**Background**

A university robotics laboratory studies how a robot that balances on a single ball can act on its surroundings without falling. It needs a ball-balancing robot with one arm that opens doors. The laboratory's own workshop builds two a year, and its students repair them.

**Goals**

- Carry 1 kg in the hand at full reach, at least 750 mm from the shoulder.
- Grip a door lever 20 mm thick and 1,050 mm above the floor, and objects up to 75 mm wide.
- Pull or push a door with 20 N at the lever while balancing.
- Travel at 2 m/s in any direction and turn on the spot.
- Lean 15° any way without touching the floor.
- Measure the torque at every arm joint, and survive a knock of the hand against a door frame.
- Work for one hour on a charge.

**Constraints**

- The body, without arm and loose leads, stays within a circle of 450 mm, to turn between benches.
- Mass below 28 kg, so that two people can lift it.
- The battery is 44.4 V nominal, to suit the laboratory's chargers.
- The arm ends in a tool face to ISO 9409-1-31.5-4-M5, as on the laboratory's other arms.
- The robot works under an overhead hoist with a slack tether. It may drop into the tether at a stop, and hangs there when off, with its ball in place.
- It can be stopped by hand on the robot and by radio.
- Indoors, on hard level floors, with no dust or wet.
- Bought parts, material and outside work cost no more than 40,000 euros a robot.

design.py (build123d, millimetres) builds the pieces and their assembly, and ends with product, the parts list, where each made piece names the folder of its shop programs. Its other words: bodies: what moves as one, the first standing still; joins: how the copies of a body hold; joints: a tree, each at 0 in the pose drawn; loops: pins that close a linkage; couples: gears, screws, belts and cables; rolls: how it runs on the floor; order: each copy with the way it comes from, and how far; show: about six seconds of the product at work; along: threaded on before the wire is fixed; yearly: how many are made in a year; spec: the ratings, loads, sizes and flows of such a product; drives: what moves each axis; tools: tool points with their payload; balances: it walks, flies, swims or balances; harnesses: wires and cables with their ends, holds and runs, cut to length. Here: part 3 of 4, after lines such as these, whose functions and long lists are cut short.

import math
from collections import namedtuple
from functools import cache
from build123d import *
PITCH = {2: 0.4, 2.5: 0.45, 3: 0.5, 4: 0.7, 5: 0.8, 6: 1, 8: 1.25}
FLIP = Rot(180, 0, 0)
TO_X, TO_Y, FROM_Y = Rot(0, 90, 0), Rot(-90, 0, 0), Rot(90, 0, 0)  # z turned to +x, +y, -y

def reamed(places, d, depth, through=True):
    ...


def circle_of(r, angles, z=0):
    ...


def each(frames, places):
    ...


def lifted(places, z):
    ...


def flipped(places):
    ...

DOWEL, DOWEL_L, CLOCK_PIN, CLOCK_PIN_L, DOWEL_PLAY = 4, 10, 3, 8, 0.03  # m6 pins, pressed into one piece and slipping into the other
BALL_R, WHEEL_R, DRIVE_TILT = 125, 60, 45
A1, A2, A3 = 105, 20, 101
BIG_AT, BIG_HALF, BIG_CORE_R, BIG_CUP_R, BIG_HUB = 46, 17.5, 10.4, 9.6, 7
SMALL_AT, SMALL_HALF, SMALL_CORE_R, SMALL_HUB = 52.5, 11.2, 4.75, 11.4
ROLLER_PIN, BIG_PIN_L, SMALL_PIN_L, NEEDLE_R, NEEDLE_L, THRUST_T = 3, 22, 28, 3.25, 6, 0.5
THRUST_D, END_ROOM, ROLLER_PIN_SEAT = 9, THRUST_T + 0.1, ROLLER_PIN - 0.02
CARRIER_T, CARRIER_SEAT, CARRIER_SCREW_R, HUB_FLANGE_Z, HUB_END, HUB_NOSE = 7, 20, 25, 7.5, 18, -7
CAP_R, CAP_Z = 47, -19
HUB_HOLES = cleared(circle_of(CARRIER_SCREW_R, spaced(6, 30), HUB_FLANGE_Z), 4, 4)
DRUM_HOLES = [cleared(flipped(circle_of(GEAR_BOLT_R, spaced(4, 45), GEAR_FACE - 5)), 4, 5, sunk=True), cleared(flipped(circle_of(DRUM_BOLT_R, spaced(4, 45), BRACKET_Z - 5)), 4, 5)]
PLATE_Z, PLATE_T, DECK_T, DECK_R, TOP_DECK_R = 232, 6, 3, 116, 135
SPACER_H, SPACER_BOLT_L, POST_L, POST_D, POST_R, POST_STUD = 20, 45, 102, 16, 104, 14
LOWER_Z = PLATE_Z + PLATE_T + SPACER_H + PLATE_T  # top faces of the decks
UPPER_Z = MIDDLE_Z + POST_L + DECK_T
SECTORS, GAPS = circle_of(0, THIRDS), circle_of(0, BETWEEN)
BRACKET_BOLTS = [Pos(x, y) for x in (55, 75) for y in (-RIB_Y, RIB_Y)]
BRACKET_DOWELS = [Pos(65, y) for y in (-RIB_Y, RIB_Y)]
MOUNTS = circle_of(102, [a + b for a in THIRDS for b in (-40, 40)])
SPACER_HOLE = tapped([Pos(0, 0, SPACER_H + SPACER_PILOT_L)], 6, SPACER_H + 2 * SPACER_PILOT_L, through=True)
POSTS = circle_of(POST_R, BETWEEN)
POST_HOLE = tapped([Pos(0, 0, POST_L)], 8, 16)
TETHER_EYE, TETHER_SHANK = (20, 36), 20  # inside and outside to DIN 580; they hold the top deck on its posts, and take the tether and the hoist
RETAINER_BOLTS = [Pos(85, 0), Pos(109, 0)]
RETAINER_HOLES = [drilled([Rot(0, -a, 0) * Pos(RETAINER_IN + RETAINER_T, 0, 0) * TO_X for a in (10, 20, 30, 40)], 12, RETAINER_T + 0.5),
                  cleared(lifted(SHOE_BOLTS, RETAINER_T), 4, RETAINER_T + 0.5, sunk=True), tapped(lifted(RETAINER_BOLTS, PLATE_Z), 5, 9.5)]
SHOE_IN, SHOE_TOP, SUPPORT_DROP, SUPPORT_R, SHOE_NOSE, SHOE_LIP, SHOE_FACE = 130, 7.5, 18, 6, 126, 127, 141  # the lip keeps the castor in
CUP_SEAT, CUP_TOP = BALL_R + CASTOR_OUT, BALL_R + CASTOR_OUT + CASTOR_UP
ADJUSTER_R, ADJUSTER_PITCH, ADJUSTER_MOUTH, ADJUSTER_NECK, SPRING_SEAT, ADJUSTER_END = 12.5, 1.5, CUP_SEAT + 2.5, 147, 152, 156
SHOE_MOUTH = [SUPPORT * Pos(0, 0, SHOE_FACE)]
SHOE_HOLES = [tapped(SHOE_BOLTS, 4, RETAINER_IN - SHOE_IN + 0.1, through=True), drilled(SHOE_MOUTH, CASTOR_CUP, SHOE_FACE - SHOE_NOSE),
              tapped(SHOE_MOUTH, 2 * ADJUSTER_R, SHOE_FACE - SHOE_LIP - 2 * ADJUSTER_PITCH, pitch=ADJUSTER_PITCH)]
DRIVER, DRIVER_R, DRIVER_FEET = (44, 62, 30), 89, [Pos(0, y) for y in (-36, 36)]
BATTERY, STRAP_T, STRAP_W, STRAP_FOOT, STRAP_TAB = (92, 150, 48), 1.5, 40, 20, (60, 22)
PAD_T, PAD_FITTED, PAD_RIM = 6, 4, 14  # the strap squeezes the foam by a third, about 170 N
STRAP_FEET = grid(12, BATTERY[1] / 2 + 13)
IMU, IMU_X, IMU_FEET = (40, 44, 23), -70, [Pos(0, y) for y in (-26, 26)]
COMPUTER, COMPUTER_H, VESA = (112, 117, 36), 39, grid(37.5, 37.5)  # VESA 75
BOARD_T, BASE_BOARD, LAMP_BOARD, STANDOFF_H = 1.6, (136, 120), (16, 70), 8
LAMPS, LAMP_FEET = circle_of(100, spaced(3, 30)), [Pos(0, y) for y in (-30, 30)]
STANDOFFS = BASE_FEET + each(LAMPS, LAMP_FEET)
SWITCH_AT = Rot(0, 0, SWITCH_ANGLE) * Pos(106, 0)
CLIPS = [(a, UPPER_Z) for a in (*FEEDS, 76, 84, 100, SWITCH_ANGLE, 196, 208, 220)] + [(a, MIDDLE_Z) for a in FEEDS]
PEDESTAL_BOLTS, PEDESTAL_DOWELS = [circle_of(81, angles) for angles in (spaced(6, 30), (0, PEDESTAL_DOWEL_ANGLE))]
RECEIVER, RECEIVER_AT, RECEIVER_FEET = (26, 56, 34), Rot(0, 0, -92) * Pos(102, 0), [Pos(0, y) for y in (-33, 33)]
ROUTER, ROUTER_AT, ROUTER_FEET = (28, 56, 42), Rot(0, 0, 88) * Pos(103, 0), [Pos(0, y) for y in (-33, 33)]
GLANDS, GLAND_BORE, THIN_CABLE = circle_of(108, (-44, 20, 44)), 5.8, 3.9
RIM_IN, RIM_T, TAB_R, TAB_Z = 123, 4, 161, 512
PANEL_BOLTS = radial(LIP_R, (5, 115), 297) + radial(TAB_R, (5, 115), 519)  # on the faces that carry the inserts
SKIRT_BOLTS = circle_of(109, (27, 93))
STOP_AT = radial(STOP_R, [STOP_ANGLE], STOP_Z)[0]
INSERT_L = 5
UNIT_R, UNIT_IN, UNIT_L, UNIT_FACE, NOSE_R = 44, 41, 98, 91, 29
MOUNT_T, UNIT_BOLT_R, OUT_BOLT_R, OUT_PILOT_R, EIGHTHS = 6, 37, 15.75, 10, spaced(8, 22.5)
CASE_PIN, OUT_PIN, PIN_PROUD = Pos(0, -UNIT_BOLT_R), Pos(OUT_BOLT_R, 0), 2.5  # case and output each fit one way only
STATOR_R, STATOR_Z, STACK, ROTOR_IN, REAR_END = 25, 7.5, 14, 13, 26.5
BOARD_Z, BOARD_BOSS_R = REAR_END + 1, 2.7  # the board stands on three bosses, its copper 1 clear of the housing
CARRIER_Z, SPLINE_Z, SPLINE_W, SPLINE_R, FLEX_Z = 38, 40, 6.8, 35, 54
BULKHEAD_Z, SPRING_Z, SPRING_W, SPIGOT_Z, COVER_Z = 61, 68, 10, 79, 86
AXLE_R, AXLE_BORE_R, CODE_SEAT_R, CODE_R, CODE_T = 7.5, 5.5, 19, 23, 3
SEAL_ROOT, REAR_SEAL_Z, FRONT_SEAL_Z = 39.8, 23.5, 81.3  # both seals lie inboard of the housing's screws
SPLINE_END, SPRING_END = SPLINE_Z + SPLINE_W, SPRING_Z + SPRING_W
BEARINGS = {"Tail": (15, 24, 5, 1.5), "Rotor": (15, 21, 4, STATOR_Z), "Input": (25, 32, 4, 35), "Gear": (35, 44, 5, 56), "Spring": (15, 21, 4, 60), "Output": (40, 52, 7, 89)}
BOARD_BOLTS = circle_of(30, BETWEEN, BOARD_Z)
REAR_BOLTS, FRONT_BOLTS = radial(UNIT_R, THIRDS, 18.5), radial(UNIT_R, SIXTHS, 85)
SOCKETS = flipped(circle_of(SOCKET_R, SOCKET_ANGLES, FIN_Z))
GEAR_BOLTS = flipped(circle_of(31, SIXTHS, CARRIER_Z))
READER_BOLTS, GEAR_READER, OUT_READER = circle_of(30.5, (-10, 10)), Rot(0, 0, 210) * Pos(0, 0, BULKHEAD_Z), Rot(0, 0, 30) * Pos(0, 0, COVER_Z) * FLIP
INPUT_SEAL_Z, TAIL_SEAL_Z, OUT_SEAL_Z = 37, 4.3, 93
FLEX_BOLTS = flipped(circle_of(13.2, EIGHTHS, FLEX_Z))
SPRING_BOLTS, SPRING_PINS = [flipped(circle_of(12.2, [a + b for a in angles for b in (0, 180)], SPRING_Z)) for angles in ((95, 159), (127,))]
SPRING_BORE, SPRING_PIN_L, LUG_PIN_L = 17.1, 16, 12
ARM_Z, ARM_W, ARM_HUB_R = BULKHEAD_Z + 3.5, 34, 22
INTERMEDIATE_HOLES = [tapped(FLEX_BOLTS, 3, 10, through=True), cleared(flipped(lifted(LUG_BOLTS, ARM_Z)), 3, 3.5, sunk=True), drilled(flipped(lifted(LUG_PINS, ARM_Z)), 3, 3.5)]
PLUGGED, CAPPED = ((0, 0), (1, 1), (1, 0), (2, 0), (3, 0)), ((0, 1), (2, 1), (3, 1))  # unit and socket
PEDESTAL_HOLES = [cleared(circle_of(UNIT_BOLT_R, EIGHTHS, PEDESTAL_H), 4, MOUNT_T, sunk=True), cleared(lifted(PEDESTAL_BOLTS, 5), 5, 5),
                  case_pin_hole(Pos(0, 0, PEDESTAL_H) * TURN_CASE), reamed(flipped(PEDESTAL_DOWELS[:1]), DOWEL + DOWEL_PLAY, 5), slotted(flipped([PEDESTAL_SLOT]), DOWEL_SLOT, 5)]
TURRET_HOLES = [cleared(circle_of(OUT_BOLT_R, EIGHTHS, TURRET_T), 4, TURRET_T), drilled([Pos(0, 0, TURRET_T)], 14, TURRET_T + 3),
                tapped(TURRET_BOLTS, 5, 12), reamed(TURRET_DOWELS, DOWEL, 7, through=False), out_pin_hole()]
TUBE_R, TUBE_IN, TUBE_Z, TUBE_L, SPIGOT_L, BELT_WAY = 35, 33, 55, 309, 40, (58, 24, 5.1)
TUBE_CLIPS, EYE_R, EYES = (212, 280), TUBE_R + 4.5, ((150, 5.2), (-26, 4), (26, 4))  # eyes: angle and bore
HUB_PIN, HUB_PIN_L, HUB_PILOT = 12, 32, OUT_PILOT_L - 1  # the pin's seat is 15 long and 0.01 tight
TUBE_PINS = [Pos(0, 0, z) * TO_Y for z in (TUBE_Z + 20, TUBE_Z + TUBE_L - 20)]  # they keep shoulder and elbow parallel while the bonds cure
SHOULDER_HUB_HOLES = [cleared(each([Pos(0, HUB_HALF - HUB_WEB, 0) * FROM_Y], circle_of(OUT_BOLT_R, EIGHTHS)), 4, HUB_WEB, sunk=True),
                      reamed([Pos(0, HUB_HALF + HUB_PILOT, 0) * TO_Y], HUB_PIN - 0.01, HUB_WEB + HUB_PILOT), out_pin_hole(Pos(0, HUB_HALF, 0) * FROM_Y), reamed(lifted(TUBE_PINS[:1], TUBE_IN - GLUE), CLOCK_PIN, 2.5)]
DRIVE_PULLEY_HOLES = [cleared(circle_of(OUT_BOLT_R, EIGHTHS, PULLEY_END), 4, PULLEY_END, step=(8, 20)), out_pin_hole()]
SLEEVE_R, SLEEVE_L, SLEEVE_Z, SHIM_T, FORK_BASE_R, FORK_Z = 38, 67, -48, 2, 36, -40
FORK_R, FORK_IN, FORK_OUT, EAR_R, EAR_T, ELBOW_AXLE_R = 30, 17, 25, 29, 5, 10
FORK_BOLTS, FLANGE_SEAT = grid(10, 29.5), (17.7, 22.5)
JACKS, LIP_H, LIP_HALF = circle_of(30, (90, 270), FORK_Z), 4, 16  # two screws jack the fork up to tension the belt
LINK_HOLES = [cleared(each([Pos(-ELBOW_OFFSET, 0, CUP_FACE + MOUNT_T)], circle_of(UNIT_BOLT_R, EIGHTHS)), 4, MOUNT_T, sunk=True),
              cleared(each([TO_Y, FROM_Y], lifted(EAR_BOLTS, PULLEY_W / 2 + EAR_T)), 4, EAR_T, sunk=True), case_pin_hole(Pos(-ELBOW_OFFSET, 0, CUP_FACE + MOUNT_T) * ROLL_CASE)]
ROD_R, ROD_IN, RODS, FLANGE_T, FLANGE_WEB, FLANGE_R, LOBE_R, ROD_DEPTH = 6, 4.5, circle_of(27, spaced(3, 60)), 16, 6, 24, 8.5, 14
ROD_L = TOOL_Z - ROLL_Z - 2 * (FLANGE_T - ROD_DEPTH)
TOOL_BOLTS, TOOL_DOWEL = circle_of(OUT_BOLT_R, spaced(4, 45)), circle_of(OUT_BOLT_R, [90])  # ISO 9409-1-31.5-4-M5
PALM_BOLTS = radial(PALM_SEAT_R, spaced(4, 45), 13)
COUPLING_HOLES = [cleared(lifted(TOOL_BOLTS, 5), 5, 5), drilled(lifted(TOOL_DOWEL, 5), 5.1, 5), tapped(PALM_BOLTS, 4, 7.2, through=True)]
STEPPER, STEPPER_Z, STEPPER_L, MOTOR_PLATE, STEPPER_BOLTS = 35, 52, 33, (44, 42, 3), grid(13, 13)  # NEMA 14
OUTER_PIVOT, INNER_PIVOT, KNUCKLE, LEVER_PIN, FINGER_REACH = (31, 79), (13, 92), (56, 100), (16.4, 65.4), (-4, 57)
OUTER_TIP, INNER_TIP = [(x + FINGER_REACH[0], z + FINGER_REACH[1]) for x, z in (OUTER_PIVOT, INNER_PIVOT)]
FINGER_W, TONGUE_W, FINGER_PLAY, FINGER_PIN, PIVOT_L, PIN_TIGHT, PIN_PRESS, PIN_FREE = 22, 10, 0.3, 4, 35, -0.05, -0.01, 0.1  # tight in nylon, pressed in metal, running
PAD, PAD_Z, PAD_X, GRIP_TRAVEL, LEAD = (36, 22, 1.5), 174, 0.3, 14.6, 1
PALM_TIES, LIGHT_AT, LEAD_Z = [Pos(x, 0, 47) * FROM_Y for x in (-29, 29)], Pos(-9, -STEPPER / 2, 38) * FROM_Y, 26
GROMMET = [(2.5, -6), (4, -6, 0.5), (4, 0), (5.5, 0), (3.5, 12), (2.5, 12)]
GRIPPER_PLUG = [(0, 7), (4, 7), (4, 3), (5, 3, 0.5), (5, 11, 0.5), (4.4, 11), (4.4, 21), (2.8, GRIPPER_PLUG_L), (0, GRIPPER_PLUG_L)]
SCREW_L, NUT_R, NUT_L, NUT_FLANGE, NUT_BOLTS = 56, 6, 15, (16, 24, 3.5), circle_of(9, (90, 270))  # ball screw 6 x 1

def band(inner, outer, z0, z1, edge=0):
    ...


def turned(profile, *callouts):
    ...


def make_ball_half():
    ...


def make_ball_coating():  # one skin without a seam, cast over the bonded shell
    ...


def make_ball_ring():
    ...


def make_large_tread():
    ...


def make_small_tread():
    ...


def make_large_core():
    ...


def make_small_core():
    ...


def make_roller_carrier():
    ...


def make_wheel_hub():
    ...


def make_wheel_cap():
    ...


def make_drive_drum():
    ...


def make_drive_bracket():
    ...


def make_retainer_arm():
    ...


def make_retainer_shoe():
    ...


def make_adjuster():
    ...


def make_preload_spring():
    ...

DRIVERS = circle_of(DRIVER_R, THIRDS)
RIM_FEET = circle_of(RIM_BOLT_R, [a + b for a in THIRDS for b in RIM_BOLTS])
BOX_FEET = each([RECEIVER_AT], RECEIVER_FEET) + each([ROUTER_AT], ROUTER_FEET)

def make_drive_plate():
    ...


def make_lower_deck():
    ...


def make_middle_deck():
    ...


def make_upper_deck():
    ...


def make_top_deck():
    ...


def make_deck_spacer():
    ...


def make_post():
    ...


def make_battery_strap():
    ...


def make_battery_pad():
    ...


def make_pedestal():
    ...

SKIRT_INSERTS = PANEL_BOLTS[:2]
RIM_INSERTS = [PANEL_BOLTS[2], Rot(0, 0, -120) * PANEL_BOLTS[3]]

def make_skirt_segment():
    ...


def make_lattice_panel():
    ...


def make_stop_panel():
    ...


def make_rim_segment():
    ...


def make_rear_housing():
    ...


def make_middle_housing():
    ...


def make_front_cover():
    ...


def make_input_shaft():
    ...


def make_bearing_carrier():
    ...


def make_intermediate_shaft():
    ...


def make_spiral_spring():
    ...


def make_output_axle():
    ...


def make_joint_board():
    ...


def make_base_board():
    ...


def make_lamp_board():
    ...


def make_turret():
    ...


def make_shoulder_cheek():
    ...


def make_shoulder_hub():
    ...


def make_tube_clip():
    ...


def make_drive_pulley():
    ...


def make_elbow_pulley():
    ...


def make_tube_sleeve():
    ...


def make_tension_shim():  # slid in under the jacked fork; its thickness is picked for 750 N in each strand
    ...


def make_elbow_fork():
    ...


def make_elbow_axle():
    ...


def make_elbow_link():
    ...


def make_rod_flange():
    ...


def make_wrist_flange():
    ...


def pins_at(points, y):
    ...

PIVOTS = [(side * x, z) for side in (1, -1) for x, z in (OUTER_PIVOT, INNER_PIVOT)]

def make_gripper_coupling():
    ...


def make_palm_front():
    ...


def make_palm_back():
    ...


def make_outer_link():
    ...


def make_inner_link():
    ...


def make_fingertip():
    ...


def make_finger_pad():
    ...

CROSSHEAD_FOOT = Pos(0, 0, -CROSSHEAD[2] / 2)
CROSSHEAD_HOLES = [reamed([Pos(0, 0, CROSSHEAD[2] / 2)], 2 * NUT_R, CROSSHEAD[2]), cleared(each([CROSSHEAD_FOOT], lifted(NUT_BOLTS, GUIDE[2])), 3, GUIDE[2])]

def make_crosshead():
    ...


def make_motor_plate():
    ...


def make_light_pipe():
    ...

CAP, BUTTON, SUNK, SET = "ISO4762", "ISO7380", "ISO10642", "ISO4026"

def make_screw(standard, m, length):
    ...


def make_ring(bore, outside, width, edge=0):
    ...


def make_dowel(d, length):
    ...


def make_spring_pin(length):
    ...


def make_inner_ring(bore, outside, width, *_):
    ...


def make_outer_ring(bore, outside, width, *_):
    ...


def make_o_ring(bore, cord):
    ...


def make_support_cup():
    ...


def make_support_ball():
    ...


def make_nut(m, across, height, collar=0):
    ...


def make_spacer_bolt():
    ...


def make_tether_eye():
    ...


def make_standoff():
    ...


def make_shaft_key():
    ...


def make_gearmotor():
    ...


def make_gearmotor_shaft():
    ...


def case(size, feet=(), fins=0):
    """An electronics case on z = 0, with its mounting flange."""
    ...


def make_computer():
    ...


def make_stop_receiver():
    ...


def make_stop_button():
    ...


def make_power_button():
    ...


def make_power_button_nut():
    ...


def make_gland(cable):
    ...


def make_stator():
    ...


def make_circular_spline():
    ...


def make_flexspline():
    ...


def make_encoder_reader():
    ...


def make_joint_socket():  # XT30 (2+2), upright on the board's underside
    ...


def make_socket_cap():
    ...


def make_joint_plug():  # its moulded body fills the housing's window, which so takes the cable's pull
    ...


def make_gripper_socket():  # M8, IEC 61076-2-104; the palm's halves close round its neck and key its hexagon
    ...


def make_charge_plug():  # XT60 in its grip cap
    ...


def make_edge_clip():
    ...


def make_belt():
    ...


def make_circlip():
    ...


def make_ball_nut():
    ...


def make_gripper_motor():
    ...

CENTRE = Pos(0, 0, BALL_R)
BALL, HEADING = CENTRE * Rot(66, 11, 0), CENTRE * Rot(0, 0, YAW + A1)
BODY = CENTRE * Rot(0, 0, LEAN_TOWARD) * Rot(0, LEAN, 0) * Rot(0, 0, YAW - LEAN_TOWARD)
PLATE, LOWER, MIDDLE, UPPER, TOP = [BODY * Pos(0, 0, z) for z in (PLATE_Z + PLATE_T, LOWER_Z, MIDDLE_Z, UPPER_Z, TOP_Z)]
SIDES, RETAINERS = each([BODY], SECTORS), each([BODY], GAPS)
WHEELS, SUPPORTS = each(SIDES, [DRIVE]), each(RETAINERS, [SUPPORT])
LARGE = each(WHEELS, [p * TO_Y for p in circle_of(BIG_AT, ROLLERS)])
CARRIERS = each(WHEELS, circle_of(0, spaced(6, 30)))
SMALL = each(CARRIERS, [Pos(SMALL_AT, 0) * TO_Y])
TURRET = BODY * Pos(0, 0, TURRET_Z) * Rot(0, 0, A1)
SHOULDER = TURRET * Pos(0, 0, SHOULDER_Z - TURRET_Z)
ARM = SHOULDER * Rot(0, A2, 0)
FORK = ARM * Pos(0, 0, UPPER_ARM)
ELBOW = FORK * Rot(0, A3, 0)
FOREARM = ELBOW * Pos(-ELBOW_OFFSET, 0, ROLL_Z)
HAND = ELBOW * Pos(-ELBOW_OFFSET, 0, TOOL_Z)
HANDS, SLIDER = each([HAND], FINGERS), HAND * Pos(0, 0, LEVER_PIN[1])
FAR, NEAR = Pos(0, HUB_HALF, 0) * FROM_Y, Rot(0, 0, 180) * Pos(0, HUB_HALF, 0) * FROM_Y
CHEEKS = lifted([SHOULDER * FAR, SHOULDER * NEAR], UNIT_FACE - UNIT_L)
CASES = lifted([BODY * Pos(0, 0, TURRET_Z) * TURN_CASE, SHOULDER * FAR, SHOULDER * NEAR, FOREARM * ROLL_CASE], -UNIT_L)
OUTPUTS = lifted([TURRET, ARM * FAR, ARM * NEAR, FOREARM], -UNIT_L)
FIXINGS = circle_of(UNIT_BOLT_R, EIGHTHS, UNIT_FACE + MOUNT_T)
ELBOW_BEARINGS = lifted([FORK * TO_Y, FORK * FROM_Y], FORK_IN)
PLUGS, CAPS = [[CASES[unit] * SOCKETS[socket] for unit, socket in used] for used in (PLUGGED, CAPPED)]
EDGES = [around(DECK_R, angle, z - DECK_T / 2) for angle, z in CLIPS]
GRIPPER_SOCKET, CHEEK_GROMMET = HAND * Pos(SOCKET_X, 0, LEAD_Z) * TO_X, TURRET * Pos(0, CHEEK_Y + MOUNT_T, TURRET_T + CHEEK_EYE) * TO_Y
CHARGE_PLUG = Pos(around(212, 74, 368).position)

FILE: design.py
# every screw with a head: standard, thread, length and places; all get medium thread lock
SCREWS = {
    "Carrier screw": (CAP, 4, 10, each(WHEELS, HUB_HOLES.places)),
    "Wheel screw": (CAP, 4, 20, each(WHEELS, [Pos(0, 0, CAP_Z - 1) * FLIP])),
    "Gearhead screw": (SUNK, 4, 12, each(WHEELS, DRUM_HOLES[0].places)),
    "Drum screw": (CAP, 4, 10, each(WHEELS, DRUM_HOLES[1].places)),
    "Bracket screw": (CAP, 5, 14, each([PLATE], each(SECTORS, BRACKET_BOLTS))),
    "Retainer screw": (CAP, 5, 14, each([PLATE], each(GAPS, RETAINER_BOLTS))),
    "Shoe screw": (SUNK, 4, 16, each(RETAINERS, RETAINER_HOLES[1].places)),
    "Skirt screw": (BUTTON, 3, 10, each(SIDES, lifted(SKIRT_BOLTS, LOWER_Z + 4))),
    "Driver screw": (CAP, 3, 8, each([LOWER], each(DRIVERS, lifted(DRIVER_FEET, 3)))),
    "Strap screw": (BUTTON, 3, 6, each([MIDDLE], lifted(STRAP_FEET, STRAP_T))),
    "Sensor screw": (CAP, 3, 6, each([MIDDLE * Pos(IMU_X, 0, 3)], IMU_FEET)),
    "Computer screw": (BUTTON, 4, 8, each([UPPER], VESA)),
    "Board screw": (BUTTON, 3, 6, each([UPPER], lifted(STANDOFFS, STANDOFF_H + BOARD_T))),
    "Box screw": (CAP, 3, 8, each([TOP], lifted(BOX_FEET, 3))),
    "Rim screw": (BUTTON, 3, 10, each([TOP], lifted(RIM_FEET, RIM_T))),
    "Panel screw": (BUTTON, 3, 8, each(SIDES, lifted(PANEL_BOLTS, 3))),
    "Pedestal screw": (CAP, 5, 12, each([TOP], PEDESTAL_HOLES[1].places)),
    "Spring screw": (CAP, 3, 16, each(OUTPUTS, SPRING_BOLTS)),
    "Lug screw": (SUNK, 3, 10, each(OUTPUTS, INTERMEDIATE_HOLES[1].places)),
    "Flexspline screw": (CAP, 3, 8, each(OUTPUTS, lifted(FLEX_BOLTS, 2.5))),
    "Gear screw": (CAP, 3, 16, each(CASES, GEAR_BOLTS)),
    "Reader screw": (SUNK, 2, 5, each(CASES, each([GEAR_READER, OUT_READER], lifted(READER_BOLTS, CODE_T - 0.2)))),
    "Joint board screw": (CAP, 2.5, 6, each(CASES, lifted(BOARD_BOLTS, BOARD_T))),
    "Rear screw": (SUNK, 3, 8, each(CASES, REAR_BOLTS)),
    "Cover screw": (SUNK, 3, 8, each(CASES, FRONT_BOLTS)),
    "Case screw": (SUNK, 4, 12, each(CASES, FIXINGS)),
    "Turret screw": (CAP, 4, 14, each([TURRET], TURRET_HOLES[0].places)),
    "Cheek screw": (BUTTON, 5, 16, each([TURRET], lifted(TURRET_HOLES[2].places, MOUNT_T))),
    "Hub screw": (SUNK, 4, 12, each([ARM], SHOULDER_HUB_HOLES[0].places)),
    "Pulley screw": (CAP, 4, 16, each([ARM * NEAR], lifted(DRIVE_PULLEY_HOLES[0].places, -20))),
    "Fork screw": (CAP, 4, 14, each([FORK], lifted(FORK_BOLTS, FORK_Z))),
    "Ear screw": (SUNK, 4, 12, each([ELBOW], LINK_HOLES[1].places)),
    "Flange screw": (CAP, 4, 14, each([FOREARM], circle_of(OUT_BOLT_R, EIGHTHS, FLANGE_WEB))),
    "Tool screw": (CAP, 5, 12, each([HAND], COUPLING_HOLES[0].places)),
    "Stepper screw": (BUTTON, 3, 8, each([HAND], lifted(STEPPER_BOLTS, STEPPER_Z + MOTOR_PLATE[2]))),
    "Nut screw": (CAP, 3, 25, each([SLIDER], CROSSHEAD_HOLES[1].places)),
    "Palm screw": (CAP, 3, 20, each([HAND], lifted(PALM_TIES, 15))),
    "Coupling screw": (BUTTON, 4, 12, each([HAND], lifted(PALM_BOLTS, 6))),
}


def at(places, piece):
    return [place * piece for place in places]


def screws(name):
    *size, places = SCREWS[name]
    return at(places, make_screw(*size))


def rings(name, make):
    return at(lifted(CASES, BEARINGS[name][3]), make(*BEARINGS[name]))


if __name__ == "__main__":
    middle_housing, clock_pin = make_middle_housing(), make_dowel(CLOCK_PIN, CLOCK_PIN_L)
    wave_generator, circular_spline, flexspline = turned(band(10, 25.05, SPLINE_Z + 0.5, SPLINE_END, 0.4)), make_circular_spline(), make_flexspline()
    needles = each(LARGE, [Pos(0, 0, -BIG_HUB), Pos(0, 0, BIG_HUB - NEEDLE_L)]) + each(SMALL, [Pos(0, 0, -SMALL_HUB), Pos(0, 0, SMALL_HUB - NEEDLE_L)])
    washers = each(LARGE, lifted([FLIP, Pos()], BIG_HUB)) + each(SMALL, lifted([FLIP, Pos()], SMALL_HUB))
    inserts = each(SIDES, SKIRT_INSERTS) + each(SIDES, RIM_INSERTS) + each([HAND], PALM_TIES)
    assembly = Compound(children=[
        *at([BALL, BALL * FLIP], make_ball_half()),  # Ball half
        BALL * make_ball_coating(),  # Ball coating-1
        BALL * make_ball_ring(),  # Ball ring-1
        *at(LARGE, make_large_core()),  # Large core
        *at(LARGE, make_large_tread()),  # Large tread
        *at(SMALL, make_small_core()),  # Small core
        *at(SMALL, make_small_tread()),  # Small tread
        *at(needles, make_ring(ROLLER_PIN + 0.04, 2 * NEEDLE_R, NEEDLE_L, 0.3)),  # Roller bearing
        *at(washers, make_ring(3.2, THRUST_D, THRUST_T)),  # Roller washer
        *at(lifted(LARGE, -BIG_PIN_L / 2), make_dowel(ROLLER_PIN, BIG_PIN_L)),  # Large pin
        *at(lifted(SMALL, -SMALL_PIN_L / 2), make_dowel(ROLLER_PIN, SMALL_PIN_L)),  # Small pin
        *at(CARRIERS, make_roller_carrier()),  # Roller carrier
        *at(WHEELS, make_wheel_hub()),  # Wheel hub
        *at(WHEELS, make_wheel_cap()),  # Wheel cap
        *at(lifted(WHEELS, CAP_Z - 1), make_ring(4.3, 12, 1)),  # Wheel washer
        *at(WHEELS, make_shaft_key()),  # Shaft key
        *at(WHEELS, make_gearmotor_shaft()),  # Gearmotor shaft
        *at(WHEELS, make_gearmotor()),  # Gearmotor
        *at(WHEELS, make_drive_drum()),  # Drive drum
        *at(WHEELS, make_drive_bracket()),  # Drive bracket
        *at(each([PLATE], each(SECTORS, lifted(BRACKET_DOWELS, -PLATE_T - 6))), make_dowel(DOWEL, DOWEL_L)),  # Bracket dowel
        PLATE * make_drive_plate(),  # Drive plate-1
        *at(RETAINERS, make_retainer_arm()),  # Retainer arm
        *at(RETAINERS, make_retainer_shoe()),  # Retainer shoe
        *at(SUPPORTS, make_adjuster()),  # Adjuster
        *at(lifted(SUPPORTS, SHOE_FACE), make_nut(2 * ADJUSTER_R, 28, 4)),  # Lock nut
        *at(lifted(SUPPORTS, CUP_TOP), make_preload_spring()),  # Preload spring
        *at(lifted(SUPPORTS, CUP_SEAT), make_support_cup()),  # Support cup
        *at(lifted(SUPPORTS, BALL_R + SUPPORT_R), make_support_ball()),  # Support ball
        *at(each([PLATE], MOUNTS), make_deck_spacer()),  # Deck spacer
        *at(each([PLATE], flipped(lifted(MOUNTS, -PLATE_T))), make_spacer_bolt()),  # Spacer bolt
        *at(each([LOWER], MOUNTS), make_nut(6, 10, 5.2, collar=1.8)),  # Mount nut
        *at(each([LOWER], flipped(lifted(POSTS, -PLATE_T))), make_nut(8, 13, 6.8)),  # Post nut
        LOWER * make_lower_deck(),  # Lower deck-1
        MIDDLE * make_middle_deck(),  # Middle deck-1
        UPPER * make_upper_deck(),  # Upper deck-1
        TOP * make_top_deck(),  # Top deck-1
        *at(each([LOWER, MIDDLE, UPPER], POSTS), make_post()),  # Post
        *at(each([TOP], POSTS), make_tether_eye()),  # Tether eye
        *at(each([LOWER], DRIVERS), case(DRIVER, DRIVER_FEET, fins=9)),  # Wheel driver
        MIDDLE * make_battery_pad(),  # Battery pad-1
        MIDDLE * Pos(0, 0, PAD_FITTED) * case(BATTERY),  # Battery-1
        MIDDLE * make_battery_strap(),  # Battery strap-1
        MIDDLE * Pos(IMU_X, 0) * case(IMU, IMU_FEET),  # Inertial unit-1
        UPPER * Pos(0, 0, -DECK_T - COMPUTER_H) * make_computer(),  # Computer-1
        *at(each([UPPER], STANDOFFS), make_standoff()),  # Standoff
        UPPER * Pos(0, 0, STANDOFF_H) * make_base_board(),  # Base board-1
        *at(each([UPPER], lifted(LAMPS, STANDOFF_H)), make_lamp_board()),  # Lamp board
        TOP * RECEIVER_AT * make_stop_receiver(),  # Stop receiver-1
        TOP * ROUTER_AT * case(ROUTER, ROUTER_FEET, fins=7),  # Radio link-1
        TOP * SWITCH_AT * make_power_button(),  # Power button-1
        TOP * SWITCH_AT * Pos(0, 0, 2 - PLATE_T) * make_power_button_nut(),  # Power button nut-1
        TOP * GLANDS[0] * make_gland(THIN_CABLE),  # Thin cable gland-1
        *at(each([TOP], GLANDS[1:]), make_gland(GLAND_BORE)),  # Cable gland
        CHARGE_PLUG * make_charge_plug(),  # Charge plug-1
        *at(EDGES, make_edge_clip()),  # Edge clip
        *at(SIDES, make_skirt_segment()),  # Skirt segment
        BODY * make_stop_panel(),  # Stop panel-1
        *at(SIDES[1:], make_lattice_panel()),  # Lattice panel
        *at(SIDES, make_rim_segment()),  # Rim segment
        *at(inserts, turned(band(1.5, 2, -INSERT_L, 0))),  # Insert
        BODY * STOP_AT * make_stop_button(),  # Stop button-1
        BODY * STOP_AT * Pos(0, 0, -7) * make_ring(16, 20, 4),  # Stop button nut-1
        TOP * make_pedestal(),  # Pedestal-1
        *at(each([TOP], lifted(PEDESTAL_DOWELS, -PLATE_T)), make_dowel(DOWEL, DOWEL_L)),  # Pedestal dowel
        *at(CASES, make_rear_housing()),  # Rear housing
        *at(CASES[0::2], middle_housing),  # Middle housing
        *at(CASES[1::2], middle_housing),  # Dark middle housing
        *at(CASES, make_front_cover()),  # Front cover
        *at(CASES, make_stator()),  # Stator
        *at(lifted(CASES, STATOR_Z), make_ring(2 * ROTOR_IN, 33.8, STACK, 0.3)),  # Rotor
        *at(CASES, make_input_shaft()),  # Input shaft
        *at(CASES, make_bearing_carrier()),  # Bearing carrier
        *at(CASES[:1] + CASES[2:], wave_generator),  # Wave generator
        *at(CASES[:1] + CASES[2:], circular_spline),  # Circular spline
        *at(OUTPUTS[:1] + OUTPUTS[2:], flexspline),  # Flexspline
        CASES[1] * wave_generator,  # Shoulder wave generator-1
        CASES[1] * circular_spline,  # Shoulder circular spline-1
        OUTPUTS[1] * flexspline,  # Shoulder flexspline-1
        *at(OUTPUTS, make_intermediate_shaft()),  # Intermediate shaft
        *at(OUTPUTS, make_spiral_spring()),  # Spiral spring
        *at(each(OUTPUTS, SPRING_PINS), make_spring_pin(SPRING_PIN_L)),  # Spring pin
        *at(each(OUTPUTS, INTERMEDIATE_HOLES[2].places), make_spring_pin(LUG_PIN_L)),  # Lug pin
        *at(OUTPUTS, make_output_axle()),  # Output axle
        *at(each(CASES, lifted([CASE_PIN], UNIT_FACE + PIN_PROUD - CLOCK_PIN_L)), clock_pin),  # Case dowel
        *at(each(OUTPUTS, lifted([OUT_PIN], UNIT_L + PIN_PROUD - CLOCK_PIN_L)), clock_pin),  # Output dowel
        *at(each(OUTPUTS, [Pos(0, 0, z - CODE_T) for z in (ARM_Z, COVER_Z)]), make_ring(2 * CODE_SEAT_R, 2 * CODE_R, CODE_T, 0.3)),  # Encoder ring
        *at(each(CASES, [GEAR_READER, OUT_READER]), make_encoder_reader()),  # Encoder reader
        *at(lifted(CASES, BOARD_Z), make_joint_board()),  # Joint board
        *at(each(CASES, SOCKETS), make_joint_socket()),  # Joint socket
        *at(PLUGS, make_joint_plug()),  # Joint plug
        *at(CAPS, make_socket_cap()),  # Socket cap
        *at(lifted(CASES, STATOR_Z - 1), make_ring(15.1, 17, 1)),  # Bearing spacer
        *rings("Tail", make_inner_ring),  # Tail bearing inner
        *rings("Tail", make_outer_ring),  # Tail bearing outer
        *rings("Rotor", make_inner_ring),  # Rotor bearing inner
        *rings("Rotor", make_outer_ring),  # Rotor bearing outer
        *rings("Input", make_inner_ring),  # Input bearing inner
        *rings("Input", make_outer_ring),  # Input bearing outer
        *rings("Gear", make_inner_ring),  # Gear bearing inner
        *rings("Gear", make_outer_ring),  # Gear bearing outer
        *rings("Spring", make_inner_ring),  # Spring bearing inner
        *rings("Spring", make_outer_ring),  # Spring bearing outer
        *rings("Output", make_inner_ring),  # Output bearing inner
        *rings("Output", make_outer_ring),  # Output bearing outer
        *at(each(CASES, [Pos(0, 0, REAR_SEAL_Z), Pos(0, 0, FRONT_SEAL_Z)]), make_o_ring(79.5, 1.5)),  # Housing seal
        *at(lifted(CASES, TAIL_SEAL_Z), make_o_ring(13.4, 1)),  # Tail seal
        *at(lifted(CASES, INPUT_SEAL_Z), make_o_ring(31.6, 1)),  # Input seal
        *at(lifted(CASES, OUT_SEAL_Z), make_o_ring(38.4, 1)),  # Output seal
        TURRET * make_turret(),  # Turret-1
        *at(each([TURRET], lifted(TURRET_HOLES[3].places, -6)), make_dowel(DOWEL, DOWEL_L)),  # Cheek dowel
        *at(CHEEKS, make_shoulder_cheek()),  # Shoulder cheek
        ARM * make_shoulder_hub(),  # Shoulder hub-1
        ARM * FAR * Pos(0, 0, -HUB_PILOT) * make_dowel(HUB_PIN, HUB_PIN_L),  # Hub pin-1
        ARM * NEAR * make_drive_pulley(),  # Drive pulley-1
        ARM * NEAR * Pos(0, 0, 12) * make_ring(HUB_PIN + 0.04, 18, 12, 0.5),  # Pulley bearing-1
        ARM * turned(band(TUBE_IN, TUBE_R, TUBE_Z, TUBE_Z + TUBE_L, 0.4), reamed(lifted(TUBE_PINS, TUBE_R), CLOCK_PIN + DOWEL_PLAY, 3)),  # Arm tube-1
        *at([ARM * pin * Pos(0, 0, r - CLOCK_PIN_L) for pin, r in zip(TUBE_PINS, (TUBE_R, SLEEVE_R))], clock_pin),  # Tube dowel
        *at([ARM * Pos(0, 0, z) for z in TUBE_CLIPS], make_tube_clip()),  # Tube clip
        ARM * make_belt(),  # Belt-1
        FORK * make_tube_sleeve(),  # Tube sleeve-1
        *at(each([FORK], circle_of(0, (0, 180), SLEEVE_Z)), make_tension_shim()),  # Tension shim
        *at(each([FORK], JACKS), make_screw(SET, 5, 8)),  # Jack screw
        FORK * make_elbow_fork(),  # Elbow fork-1
        *at(ELBOW_BEARINGS, turned([(12.1, 0), (16, 0, 0.3), (16, 5.5), (17.5, 5.5), (17.5, 7), (12.1, 7)])),  # Elbow bearing outer
        *at(lifted(ELBOW_BEARINGS, -1), make_ring(20.1, 23.6, 1)),  # Elbow shim
        *at(ELBOW_BEARINGS, make_inner_ring(20, 32, 7)),  # Elbow bearing inner
        ELBOW * TO_Y * make_elbow_axle(),  # Elbow axle-1
        ELBOW * TO_Y * Pos(0, 0, FORK_OUT - 1) * make_circlip(),  # Circlip-1
        ELBOW * TO_Y * make_elbow_pulley(),  # Elbow pulley-1
        ELBOW * make_elbow_link(),  # Elbow link-1
        FOREARM * make_rod_flange(),  # Rod flange-1
        *at(each([FOREARM], lifted(RODS, FLANGE_T - ROD_DEPTH)), make_ring(2 * ROD_IN, 2 * ROD_R, ROD_L, 0.3)),  # Forearm rod
        HAND * make_wrist_flange(),  # Wrist flange-1
        HAND * TOOL_DOWEL[0] * Pos(0, 0, -5.5) * make_dowel(5, 10),  # Tool dowel-1
        HAND * make_gripper_coupling(),  # Gripper coupling-1
        HAND * make_palm_front(),  # Palm front-1
        HAND * make_palm_back(),  # Palm back-1
        CHEEK_GROMMET * turned(GROMMET),  # Cable grommet-1
        GRIPPER_SOCKET * make_gripper_socket(),  # Gripper socket-1

        GRIPPER_SOCKET * turned(GRIPPER_PLUG),  # Gripper plug-1
        HAND * LIGHT_AT * make_light_pipe(),  # Light pipe-1
        HAND * Pos(0, 0, STEPPER_Z) * make_gripper_motor(),  # Gripper motor-1
        HAND * Pos(0, 0, STEPPER_Z - 19.9) * make_dowel(6, SCREW_L),  # Lead screw-1
        SLIDER * CROSSHEAD_FOOT * make_ball_nut(),  # Ball nut-1
        HAND * Pos(0, 0, STEPPER_Z) * make_motor_plate(),  # Motor plate-1
        SLIDER * make_crosshead(),  # Crosshead-1
        *at(HANDS, make_outer_link()),  # Outer link
        *at(HANDS, make_inner_link()),  # Inner link
        *at(HANDS, make_fingertip()),  # Fingertip
        *at(each(HANDS, [Pos(PAD_X, 0, PAD_Z) * TO_X]), make_finger_pad()),  # Finger pad
        *at(each([HAND], pins_at(PIVOTS, -PIVOT_L / 2)), make_dowel(FINGER_PIN, PIVOT_L)),  # Pivot pin
        *at(each(HANDS, pins_at([LEVER_PIN, OUTER_TIP, INNER_TIP], -FINGER_W / 2)), make_dowel(FINGER_PIN, FINGER_W)),  # Link pin
        *screws("Carrier screw"),  # Carrier screw
        *screws("Wheel screw"),  # Wheel screw
        *screws("Gearhead screw"),  # Gearhead screw
        *screws("Drum screw"),  # Drum screw
        *screws("Bracket screw"),  # Bracket screw
        *screws("Retainer screw"),  # Retainer screw
        *screws("Shoe screw"),  # Shoe screw
        *screws("Skirt screw"),  # Skirt screw
        *screws("Driver screw"),  # Driver screw
        *screws("Strap screw"),  # Strap screw
        *screws("Sensor screw"),  # Sensor screw
        *screws("Computer screw"),  # Computer screw
        *screws("Board screw"),  # Board screw
        *screws("Box screw"),  # Box screw
        *screws("Rim screw"),  # Rim screw
        *screws("Panel screw"),  # Panel screw
        *screws("Pedestal screw"),  # Pedestal screw
        *screws("Spring screw"),  # Spring screw
        *screws("Lug screw"),  # Lug screw
        *screws("Flexspline screw"),  # Flexspline screw
        *screws("Gear screw"),  # Gear screw
        *screws("Reader screw"),  # Reader screw
        *screws("Joint board screw"),  # Joint board screw
        *screws("Rear screw"),  # Rear screw
        *screws("Cover screw"),  # Cover screw
        *screws("Case screw"),  # Case screw
        *screws("Turret screw"),  # Turret screw
        *screws("Cheek screw"),  # Cheek screw
        *screws("Hub screw"),  # Hub screw
        *screws("Pulley screw"),  # Pulley screw
        *screws("Fork screw"),  # Fork screw
        *screws("Ear screw"),  # Ear screw
        *screws("Flange screw"),  # Flange screw
        *screws("Tool screw"),  # Tool screw
        *screws("Stepper screw"),  # Stepper screw
        *screws("Nut screw"),  # Nut screw
        *screws("Palm screw"),  # Palm screw
        *screws("Coupling screw"),  # Coupling screw
    ])


# ================================================================ product
def spot(frame, x=0, y=0, z=0):
    return [round(v, 4) for v in (frame * Pos(x, y, z)).position]


def way(frame, x=0, y=0, z=1):
    return [round(v, 6) for v in ((frame * Pos(x, y, z)).position - frame.position).normalized()]


def lot(name, count, which=0):
    """The copies of one set, where each set has so many."""
    return [f"{name}-{which * count + k + 1}" for k in range(count)]


def nth(which, *names):
    return [f"{name}-{which + 1}" for name in names]


def every(*names):
    return [copy for name in names for copy in lot(name, len(SCREWS[name][3]))]


def made(material, finish, *names, **more):
    return {name: {"folder": name.lower().replace(" ", "_"), "material": material, "finish": finish, **more} for name in names}


def bought(name, material, finish, grams, **more):
    return {"bought": name, "material": material, "finish": finish, "grams": grams, **more}


def thread(places, d, length, male=False, pitch=0):
    return [{"male": male, "d": d, "pitch": pitch or PITCH[d], "from": spot(p), "to": spot(p, z=-length)} for p in places]


AL, HARD_AL, STEEL = "aluminium 6061-T6", "aluminium 7075-T6", "alloy steel 42CrMo4"
BRIGHT, BLACK, DARK = "aluminium", "#1c1c22 anodised aluminium", "#23222c plastic"
GEARMOTOR = "brushless gear motor 30 mm, 48 V 200 W, planetary gearbox 42 mm 26 to 1, Hall sensors and encoder"
TORQUE_MOTOR = "frameless torque motor 50 x 14, bore 26, 48 V, 0.42 N m, Hall sensors, winding thermistor, solder pins"
RATIOS, MOTOR_TORQUE, MOTOR_RPM, GEAR_EFFICIENCY = (50, 80, 50, 50), 0.42, 3750, 0.715  # turn, shoulder, elbow and roll
REDUCER, SHOULDER_REDUCER = [f"strain wave reducer, flat cup component set 20, {ratio} to 1, {rated} N m, {peak} N m peak" for ratio, rated, peak in ((RATIOS[0], 17, 39), (RATIOS[1], 24, 51))]
ENCODER = "magnetic encoder ring and reader 46, bore 38, absolute 17 bit, SSI"
STEPPER_UNIT = "ball screw stepper motor NEMA 14, 24 V 20 W, 0.14 N m, screw 6 x 1 and flanged nut, 1.1 kN, with encoder, CAN driver and status lamp"
CASTOR = "ball castor 12, press-in 18, steel ball, 8 kg"  # its ball rolls on a bed of small ones
STOP = "short-body emergency stop button 16 mm, latching mushroom, 1 NC, 24 V 3 A, tabs 2.8"
POWER = "panel push button 16 mm, latching, flush, 3 A"
BEARING_NAMES = {"Tail": ("thin section ball bearing 6802 2RS C3, 15 x 24 x 5", 7), "Rotor": ("thin section ball bearing 6702 C3, 15 x 21 x 4", 3.4), "Input": ("thin section ball bearing 6705 C3, 25 x 32 x 4", 7),
                 "Gear": ("thin section ball bearing 6707 C3, 35 x 44 x 5", 15), "Spring": ("thin section ball bearing 6702 C3, 15 x 21 x 4", 3.4), "Output": ("thin section ball bearing 6808 2RS C3, 40 x 52 x 7", 32)}

pieces = {
    **made("aluminium 5052-H32", BRIGHT, "Ball half", "Battery strap"),
    **made("TPU", "#1f2a4a rubber", "Ball coating"),  # cast polyurethane, like the treads
    **made("TPU", "black rubber", "Large tread", "Small tread"),
    **made(AL, BRIGHT, "Ball ring", "Drive drum", "Retainer arm", "Rear housing", "Middle housing", "Front cover", "Bearing carrier", "Turret", "Shoulder cheek", "Shoulder hub",
           "Elbow fork", "Elbow link", "Rod flange", "Motor plate"),
    **made(AL, BLACK, "Wheel cap", "Drive bracket", "Drive plate", "Lower deck", "Middle deck", "Upper deck", "Top deck", "Pedestal", "Tube sleeve", "Wrist flange", "Gripper coupling", "Outer link", "Inner link"),
    "Dark middle housing": {"folder": "middle_housing", "material": AL, "finish": BLACK},
    **made(AL, BLACK, "Post", threads=thread([Pos(0, 0, -2.5)], 8, POST_STUD - 2.5, male=True) + thread(POST_HOLE.places, 8, POST_HOLE.depth)),
    **made(AL, BLACK, "Retainer shoe", threads=thread(SHOE_MOUTH, 2 * ADJUSTER_R, SHOE_HOLES[2].depth, pitch=ADJUSTER_PITCH)),
    **made(HARD_AL, BLACK, "Adjuster", threads=thread([Pos(0, 0, ADJUSTER_NECK)], 2 * ADJUSTER_R, ADJUSTER_NECK - ADJUSTER_MOUTH, male=True, pitch=ADJUSTER_PITCH)),
    **made(HARD_AL, BLACK, "Wheel hub"),
    **made(HARD_AL, BRIGHT, "Large core", "Small core", "Input shaft", "Intermediate shaft", "Drive pulley", "Elbow pulley", "Elbow axle"),
    **made(STEEL, "blackened steel", "Roller carrier", "Spiral spring", "Output axle"),
    **made("spring steel", "steel", "Preload spring"),
    **made("stainless steel 304", "stainless steel", "Tension shim"),
    **made("rubber NBR", "black rubber", "Finger pad"),
    **made("foam", "black rubber", "Battery pad"),
    **made("PA12", "white plastic", "Skirt segment", "Lattice panel", "Stop panel", "Rim segment"),
    **made("PA12", DARK, "Palm front", "Palm back", "Fingertip"),
    **made("PA12", "#55565c plastic", "Tube clip"),
    **made("phosphor bronze", "bronze", "Crosshead"),
    **made("acrylic", "#8f7bff plastic", "Light pipe"),
    **made("FR4", "green", "Joint board", "Base board", "Lamp board"),
    **made(AL, BLACK, "Deck spacer", threads=thread(SPACER_HOLE.places, SPACER_HOLE.d, SPACER_HOLE.depth)),
    "Roller bearing": bought("drawn cup needle bearing HK0306, 3 x 6.5 x 6", "bearing steel", "steel", 0.8),
    "Pulley bearing": bought("drawn cup needle bearing HK1212, 12 x 18 x 12", "bearing steel", "steel", 9),
    **{name: bought(f"hardened dowel pin {d} m6 x {length}, steel, ISO 8734", "hardened steel, 60 HRC", "ground steel", grams)  # the needles run on them
       for name, d, length, grams in (("Large pin", ROLLER_PIN, BIG_PIN_L, 1.2), ("Small pin", ROLLER_PIN, SMALL_PIN_L, 1.55), ("Hub pin", HUB_PIN, HUB_PIN_L, 28))},
    "Roller washer": bought(f"thrust washer 3.2 x {THRUST_D} x {THRUST_T}, steel-backed bronze and PTFE, PV 1.8 MPa m/s", "steel", "grey steel", 0.2),  # its back lies on the core; PV 0.8 at a wheel's peak
    **{name: bought(f"slotted spring pin ISO 8752 3 x {length}, heavy duty, 6.32 kN", "spring steel", "oiled spring steel", grams) for name, length, grams in (("Spring pin", SPRING_PIN_L, 0.53), ("Lug pin", LUG_PIN_L, 0.4))},
    "Tether eye": bought(f"long-shank lifting eye bolt M8 x {TETHER_SHANK}, 140 kg", "forged steel", "blackened steel", 54, threads=thread([Pos()], 8, TETHER_SHANK, male=True)),
    "Spacer bolt": {"bought": f"ISO4017 M6x{SPACER_BOLT_L}"},  # class 8.8, with medium thread lock in the spacer
    "Mount nut": {"bought": "ISO7040 M6"},
    "Post nut": {"bought": "ISO4032 M8"},
    "Jack screw": {"bought": "ISO4026 M5x8"},
    **{f"{name} dowel": {"bought": f"ISO2338 {DOWEL}x{DOWEL_L}"} for name in ("Bracket", "Pedestal", "Cheek")},
    **{f"{name} dowel": {"bought": f"ISO2338 {CLOCK_PIN}x{CLOCK_PIN_L}"} for name in ("Case", "Output", "Tube")},
    "Tool dowel": {"bought": "ISO2338 5x10"},
    "Pivot pin": {"bought": f"ISO2338 {FINGER_PIN}x{PIVOT_L}"},
    "Link pin": {"bought": f"ISO2338 {FINGER_PIN}x{FINGER_W}"},
    "Insert": {"bought": f"INSERT M3x{INSERT_L}"},
    "Wheel washer": bought("large washer ISO 7093 M4", "stainless steel 304", "stainless steel", 0.8),
    "Shaft key": bought("round-ended shaft key 4 x 4 x 16, supplied with the gear motor", "steel C45", "steel", 2),
    "Gearmotor": bought(GEARMOTOR, "steel", "dark grey paint", 725, threads=thread(lifted(DRUM_HOLES[0].places, -5), 4, 9)),
    "Gearmotor shaft": bought(GEARMOTOR, "steel", "steel", 55, threads=thread([Pos(0, 0, HUB_NOSE + 1) * FLIP], 4, 10)),
    "Lock nut": bought("thin lock nut M25 x 1.5, 28 across flats", "steel", "blackened steel", 5, threads=thread([Pos(0, 0, 4)], 2 * ADJUSTER_R, 4, pitch=ADJUSTER_PITCH)),
    "Support cup": bought(CASTOR, "zinc steel", "zinc steel", 15.8),
    "Support ball": bought(CASTOR, "bearing steel", "chrome", 7.1),
    "Wheel driver": bought("brushless servo driver 70 V 8 A, 15 A peak, CAN", "aluminium", BLACK, 110),
    "Battery": bought("lithium battery pack 12S 44.4 V 5 Ah, 40 A, with protection board, thermistor and an input for its on-off switch", "lithium cells", "black plastic", 1400),
    "Inertial unit": bought("inertial measurement unit, attitude and rates, 5 V 0.5 W, serial", "aluminium", "#d8641c paint", 55),
    "Computer": bought("mini computer 24 V 45 W, with fan, VESA 75", "aluminium", "dark grey paint", 520, threads=thread(lifted(VESA, COMPUTER_H), 4, 7)),
    "Stop receiver": bought("radio stop receiver 24 V 1 W, relay contact, stub aerial", "ABS", "black plastic", 60),
    "Radio link": bought("wireless network adapter, USB 5 V 2 W", "ABS", "black plastic", 55),
    "Standoff": bought("male-female hexagon standoff M3 x 8 + 5, 5.5 across flats, brass", "brass", "nickel", 1.7, threads=thread([Pos()], 3, 5, male=True) + thread([Pos(0, 0, STANDOFF_H)], 3, 6)),
    **{name: bought(f"dome cable gland M12 x 1.5 for tapped holes, nylon, for {sizes} mm", "PA6", "black plastic", 4, threads=thread([Pos()], 12, 8, male=True, pitch=1.5))
       for name, sizes in (("Cable gland", "4 to 6.5"), ("Thin cable gland", "2 to 4.5"))},
    "Charge plug": bought("XT60 cable plug, socket contacts, with grip cap", "PA6", "#d9a648 plastic", 8),
    "Cable grommet": bought("bend relief sleeve for 5 mm cable", "rubber", "black rubber", 1.5),
    "Edge clip": bought("edge clip with cable tie mount, for 3 mm sheet", "PA6", "black plastic", 0.7),
    "Stop button": bought(STOP, "PA6", "red plastic", 16, threads=thread([Pos(0, 0, -0.5)], 16, 9, male=True, pitch=1)),
    "Stop button nut": bought(STOP, "PA6", "grey plastic", 1.5, threads=thread([Pos(0, 0, 4)], 16, 4, pitch=1)),
    "Power button": bought(POWER, "stainless steel 304", "stainless steel", 16, threads=thread([Pos()], 16, 15, male=True, pitch=1)),
    "Power button nut": bought(POWER, "nickel brass", "nickel", 2.4, threads=thread([Pos(0, 0, -2)], 16, 3, pitch=1)),
    "Stator": bought(TORQUE_MOTOR, "laminated silicon steel", "copper", 114),
    "Rotor": bought(TORQUE_MOTOR, "steel ring with neodymium magnets", "nickel", 42),
    "Circular spline": bought(REDUCER, "cast iron", "grey steel", 78),
    "Flexspline": bought(REDUCER, "alloy steel", "bright steel", 18),
    "Wave generator": bought(REDUCER, "bearing steel", "bright steel", 40),
    "Shoulder circular spline": bought(SHOULDER_REDUCER, "cast iron", "grey steel", 78),
    "Shoulder flexspline": bought(SHOULDER_REDUCER, "alloy steel", "bright steel", 18),
    "Shoulder wave generator": bought(SHOULDER_REDUCER, "bearing steel", "bright steel", 40),
    "Encoder ring": bought(ENCODER, "steel", "dark grey steel", 9),
    "Encoder reader": bought(ENCODER, "FR4", "green", 2),
    "Joint socket": bought("XT30 (2+2) board socket, upright, two power and two signal pins, 500 V, 15 A, 30 A peak", "PA6", "black plastic", 2),
    "Joint plug": bought("XT30 (2+2) cable plug, overmoulded, angled, 500 V, 15 A, 30 A peak", "PA6", "black plastic", 8),
    "Socket cap": bought("oblong blanking plug 8 x 18 for a spare socket's window", "rubber", "black rubber", 1),
    "Gripper socket": bought("circular connector M8, 4 pins, panel socket with solder cups, 30 V, 3 A", "brass", "nickel", 6, threads=thread([Pos(0, 0, 7)], 8, 4, male=True, pitch=1)),
    "Gripper plug": bought("circular cable plug M8, 4 pins, straight, 30 V, 3 A", "TPU", "black plastic", 6, threads=thread([Pos(0, 0, 3) * FLIP], 8, 4, pitch=1)),
    "Bearing spacer": bought("shim ring 15 x 17 x 1", "steel", "steel", 0.4),
    **{f"{name} bearing {ring}": bought(kind, "bearing steel", "steel", grams / 2) for name, (kind, grams) in BEARING_NAMES.items() for ring in ("inner", "outer")},
    "Elbow bearing outer": bought("flanged ball bearing F6804 2RS C3, 20 x 32 x 7", "bearing steel", "blackened steel", 13),
    "Elbow shim": bought("shim ring 20 x 24 x 1", "steel", "steel", 1),
    "Elbow bearing inner": bought("flanged ball bearing F6804 2RS C3, 20 x 32 x 7", "bearing steel", "steel", 7),
    "Housing seal": {"bought": "ORING 79.5x1.5"},
    "Tail seal": {"bought": "ORING 13.4x1"},
    "Input seal": {"bought": "ORING 31.6x1"},
    "Output seal": {"bought": "ORING 38.4x1"},
    "Arm tube": bought(f"carbon fibre tube 70 x 66, {TUBE_L} long, with two 3 mm holes in line", "carbon fibre", "#1b1c22 paint", 205),
    "Forearm rod": bought(f"carbon fibre tube 12 x 9, {ROD_L} long", "carbon fibre", "#1b1c22 paint", 14),
    "Belt": bought("timing belt round-tooth 8 mm, 20 wide, endless, 1000 long, 125 teeth, steel cords", "polyurethane rubber", "black rubber", 135),
    "Circlip": bought("shaft circlip DIN 471 20 x 1.2, groove 19 x 1.3", "spring steel", "blackened steel", 1.3, flexible=True),
    "Gripper motor": bought(STEPPER_UNIT, "steel", "black paint", 170, threads=thread(STEPPER_BOLTS, 3, 6)),
    "Lead screw": bought(STEPPER_UNIT, "hardened steel", "steel", 12),
    "Ball nut": bought(STEPPER_UNIT, "hardened steel", "steel", 16, threads=thread(NUT_BOLTS, 3, NUT_FLANGE[2])),
    **{name: {"bought": f"{standard} M{m}x{length}"} for name, (standard, m, length, _) in SCREWS.items()},
}

bodies, joins, joints, couples, loops, drives = {"body": []}, [], [], [], [], []


def hinge(name, on, moves, frame, **more):
    joints.append({"name": name, "type": "hinge", "on": on, "moves": moves, "at": spot(frame), "axis": way(frame), **more})


def put(copies, frame=None, x=0, y=0, z=1):
    return {"put": [copies] if isinstance(copies, str) else copies, **({"from": way(frame, x, y, z), "travel": 300} if frame else {})}


def group(name, *steps):
    return {"group": name, "steps": list(steps)}


def driven(name, sets=1, which=0):
    """Steps for one set of a kind of screw: those that point the same way go in together."""
    places, steps = SCREWS[name][3], {}
    count = len(places) // sets
    for copy, place in zip(lot(name, count, which), places[which * count:]):
        steps.setdefault(tuple(round(v, 3) for v in way(place)), {"put": [], "from": way(place), "travel": SCREWS[name][2] + 3})["put"].append(copy)
    return list(steps.values())


UP, DOWN, OUT, LEFT, RIGHT = (0, 0, 1), (0, 0, -1), (1, 0, 0), (0, 1, 0), (0, -1, 0)

# ---------------------------------------------------------------- ball, wheels and retainer
bodies["ball"] = lot("Ball half", 2) + ["Ball coating-1", "Ball ring-1"]
joints.append({"name": "ball", "type": "ball", "on": "body", "moves": "ball", "at": spot(CENTRE), "axis": way(HEADING, *LEFT), "range": [-180, 180]})  # it rolls without end
bodies["charge plug"] = ["Charge plug-1"]  # it dangles on its lead
joints.append({"name": "charge plug", "type": "ball", "on": "body", "moves": "charge plug", "at": spot(CHARGE_PLUG), "axis": way(CHARGE_PLUG), "slack": True})
for k in range(2):
    joins += [["Ball coating-1", f"Ball half-{k + 1}", "overmould"], [f"Ball half-{k + 1}", "Ball ring-1", "glue"]]


def roller(size, frames, k, first_bearing):
    core, tyre, pin = nth(k, f"{size} core", f"{size} tread", f"{size} pin")
    name, (needles, washers) = f"{size.lower()} roller {k + 1}", [lot(n, 2, first_bearing + k) for n in ("Roller bearing", "Roller washer")]
    bodies[name] = [core, tyre, *needles, *washers]
    hinge(name, f"wheel {k // 6 + 1}", name, frames[k])
    joins.extend([[tyre, core, "overmould"], *[[n, core, "press"] for n in needles], [pin, f"Roller carrier-{k + 1}", "press"]])
    return group(name, put(core), put(tyre, frames[k]),  # the tread comes moulded on its core
                 *[put(c, frames[k], *side) for c, side in zip(needles + washers, 2 * (DOWN, UP))])


def half_ring(h):
    """Three carriers and three large rollers. Each carrier gets both its pins on the anvil; the chain then slips together, and so do two halves along their end pins."""
    steps = []
    for k in reversed(range(3 * h, 3 * h + 3)):
        carrier = group(f"carrier {k + 1}", put(f"Roller carrier-{k + 1}"), put(f"Large pin-{k + 1}", LARGE[k], *DOWN),
                        roller("Small", SMALL, k, len(LARGE)), put(f"@small roller {k + 1}", CARRIERS[k], *OUT), put(f"Small pin-{k + 1}", SMALL[k]))
        steps += [carrier, put(f"@carrier {k + 1}", LARGE[k + 1] if steps else None, *DOWN), roller("Large", LARGE, k, 0), put(f"@large roller {k + 1}", LARGE[k], *DOWN)]
    return steps


def wheel_drive(w):
    name, frame = f"wheel {w + 1}", WHEELS[w]
    bodies[name] = nth(w, "Gearmotor shaft", "Shaft key", "Wheel hub", "Wheel cap", "Wheel washer", "Wheel screw") + [c for n in ("Roller carrier", "Large pin", "Small pin", "Carrier screw") for c in lot(n, 6, w)]
    hinge(name, "body", name, frame)
    drives.append({"joint": name, "by": nth(w, "Gearmotor", "Gearmotor shaft"), "rated": 2.4, "peak": 5, "speed": 1800})
    return [group(f"drum {w + 1}", put(nth(w, "Drive drum")), put(nth(w, "Gearmotor", "Gearmotor shaft"), frame), *driven("Gearhead screw", 3, w), put(nth(w, "Shaft key"), frame, *OUT)),
            put(f"@drum {w + 1}", frame, *DOWN), *driven("Drum screw", 3, w),
            group(name, *half_ring(2 * w), group(f"half wheel {w + 1}", *half_ring(2 * w + 1), put(nth(w, "Wheel hub"), frame), *driven("Carrier screw", 6, 2 * w + 1)),
                  put(f"@half wheel {w + 1}", frame, *RIGHT), *driven("Carrier screw", 6, 2 * w)),
            put(f"@{name}", frame, *DOWN), put(nth(w, "Wheel cap"), frame, *DOWN), put(nth(w, "Wheel washer"), frame, *DOWN), *driven("Wheel screw", 3, w)]


def support(k):
    name, frame = f"support ball {k + 1}", SUPPORTS[k]
    bodies[name] = nth(k, "Support ball")
    joints.append({"name": name, "type": "ball", "on": "body", "moves": name, "at": spot(frame, z=BALL_R + SUPPORT_R), "axis": way(frame), "range": [-180, 180]})  # endless; its cup gives on the spring
    return [put(nth(k, "Retainer shoe"), RETAINERS[k], *LEFT), *driven("Shoe screw", 3, k),
            *[put(nth(k, *names), frame) for names in (["Support cup", "Support ball"], ["Preload spring"], ["Adjuster"], ["Lock nut"])]]


# ---------------------------------------------------------------- arm
HOUSINGS = ["Middle housing-1", "Dark middle housing-1", "Middle housing-2", "Dark middle housing-2"]
GEAR_SETS = [nth(k, "Wave generator", "Flexspline", "Circular spline") for k in range(3)]
GEAR_SETS.insert(1, nth(0, "Shoulder wave generator", "Shoulder flexspline", "Shoulder circular spline"))
bodies |= {
    "turret": ["Turret-1", *lot("Shoulder cheek", 2), *lot("Cheek dowel", 4), *every("Turret screw", "Cheek screw"), "Joint plug-2", "Joint plug-3", "Joint plug-4", "Socket cap-2", "Cable grommet-1"],
    "upper arm": nth(0, "Shoulder hub", "Hub pin", "Arm tube", "Tube sleeve", "Elbow fork", "Belt") + [c for n in ("Tension shim", "Jack screw", "Elbow bearing outer", "Tube clip", "Tube dowel") for c in lot(n, 2)]
    + every("Hub screw", "Fork screw"),
    "drive pulley": nth(0, "Drive pulley", "Pulley bearing") + every("Pulley screw"),
    "elbow link": nth(0, "Elbow link", "Elbow pulley", "Elbow axle", "Circlip") + lot("Elbow bearing inner", 2) + lot("Elbow shim", 2) + every("Ear screw") + ["Joint plug-5", "Socket cap-3"],
    "forearm": nth(0, "Rod flange", "Wrist flange", "Tool dowel", "Gripper coupling", "Palm front", "Palm back", "Light pipe", "Gripper socket", "Gripper plug", "Gripper motor", "Motor plate") + lot("Forearm rod", 3) + lot("Pivot pin", 4)
    + lot("Insert", 2, 6) + every("Flange screw", "Tool screw", "Stepper screw", "Palm screw", "Coupling screw"),
    "lead screw": ["Lead screw-1"],
    "crosshead": ["Crosshead-1", "Ball nut-1", *every("Nut screw")],
}
# The ranges are the controller's limits. The roll unit sits beside the elbow, which so bends one way only.
hinge("turn", "body", "turret", TURRET, range=[-170, 170])
hinge("shoulder", "turret", "upper arm", SHOULDER * TO_Y, range=[-90 - A2, 90 - A2])
ELBOW_RANGE = [-A3, 165 - A3]
hinge("drive pulley", "upper arm", "drive pulley", SHOULDER * TO_Y, range=ELBOW_RANGE)
hinge("elbow", "upper arm", "elbow link", FORK * TO_Y, range=ELBOW_RANGE)
hinge("forearm roll", "elbow link", "forearm", FOREARM, range=[-100, 100])
hinge("lead screw", "forearm", "lead screw", HAND * Pos(0, 0, STEPPER_Z))
joints.append({"name": "grip", "type": "slide", "on": "forearm", "moves": "crosshead", "at": spot(HAND, z=LEVER_PIN[1]), "axis": way(HAND), "range": [0, GRIP_TRAVEL]})
couples += [{"follows": "drive pulley", "drive": "elbow", "between": ["Drive pulley-1", "Elbow pulley-1"], "belt": "Belt-1"},
            {"follows": "lead screw", "drive": "grip", "ratio": -360 / LEAD, "between": ["Lead screw-1", "Ball nut-1"], "unit": True}]
# 0.1 N m rated and 0.14 peak, at 90% in the screw: 72 and 100 N on each pad. The screw runs back, so an overload opens the fingers at 520 N on a lever pin.
drives.append({"joint": "grip", "by": ["Gripper motor-1", "Lead screw-1"], "rated": 560, "peak": 790, "speed": 17})
joins += [["Arm tube-1", "Shoulder hub-1", "glue"], ["Arm tube-1", "Tube sleeve-1", "glue"], ["Hub pin-1", "Shoulder hub-1", "press"], ["Pulley bearing-1", "Drive pulley-1", "press"],
          ["Tool dowel-1", "Wrist flange-1", "press"], ["Light pipe-1", "Palm front-1", "glue"], ["Gripper socket-1", "Palm back-1", "glue"],
          ["Tube dowel-1", "Shoulder hub-1", "press"], ["Tube dowel-2", "Tube sleeve-1", "press"], *[[c, "Turret-1", "press"] for c in lot("Cheek dowel", 4)], *[[c, "Top deck-1", "press"] for c in lot("Pedestal dowel", 2)],
          *[[c, f"Joint socket-{2 * u + k + 1}", "press"] for c, (u, k) in zip(lot("Joint plug", len(PLUGS)), PLUGGED)],  # by their sprung contacts
          *[[c, f"Rear housing-{u + 1}", "press"] for c, (u, _) in zip(lot("Socket cap", len(CAPS)), CAPPED)],
          ["Cable grommet-1", "Shoulder cheek-1", "glue"], *[[c, "Arm tube-1", "glue"] for c in lot("Tube clip", 2)],
          *[[c, "Elbow fork-1", "press"] for c in lot("Elbow bearing outer", 2)], *[[c, "Elbow axle-1", "press"] for c in lot("Elbow bearing inner", 2)],
          *[[rod, flange, "glue"] for rod in lot("Forearm rod", 3) for flange in ("Rod flange-1", "Wrist flange-1")],
          *[[c, "Palm back-1", "press"] for c in lot("Pivot pin", 4)],
          *[[c, host, "press"] for k, host in enumerate([*lot("Skirt segment", 3), *lot("Rim segment", 3), "Palm back-1"]) for c in lot("Insert", 2, k)],  # melted in with a hot tip
          *[[c, f"Drive bracket-{k + 1}", "press"] for k in range(3) for c in lot("Bracket dowel", 2, k)], ["Battery pad-1", "Middle deck-1", "glue"],
          *[[c, "Upper deck-1" if z == UPPER_Z else "Middle deck-1", "clamp"] for c, (_, z) in zip(lot("Edge clip", len(CLIPS)), CLIPS)]]
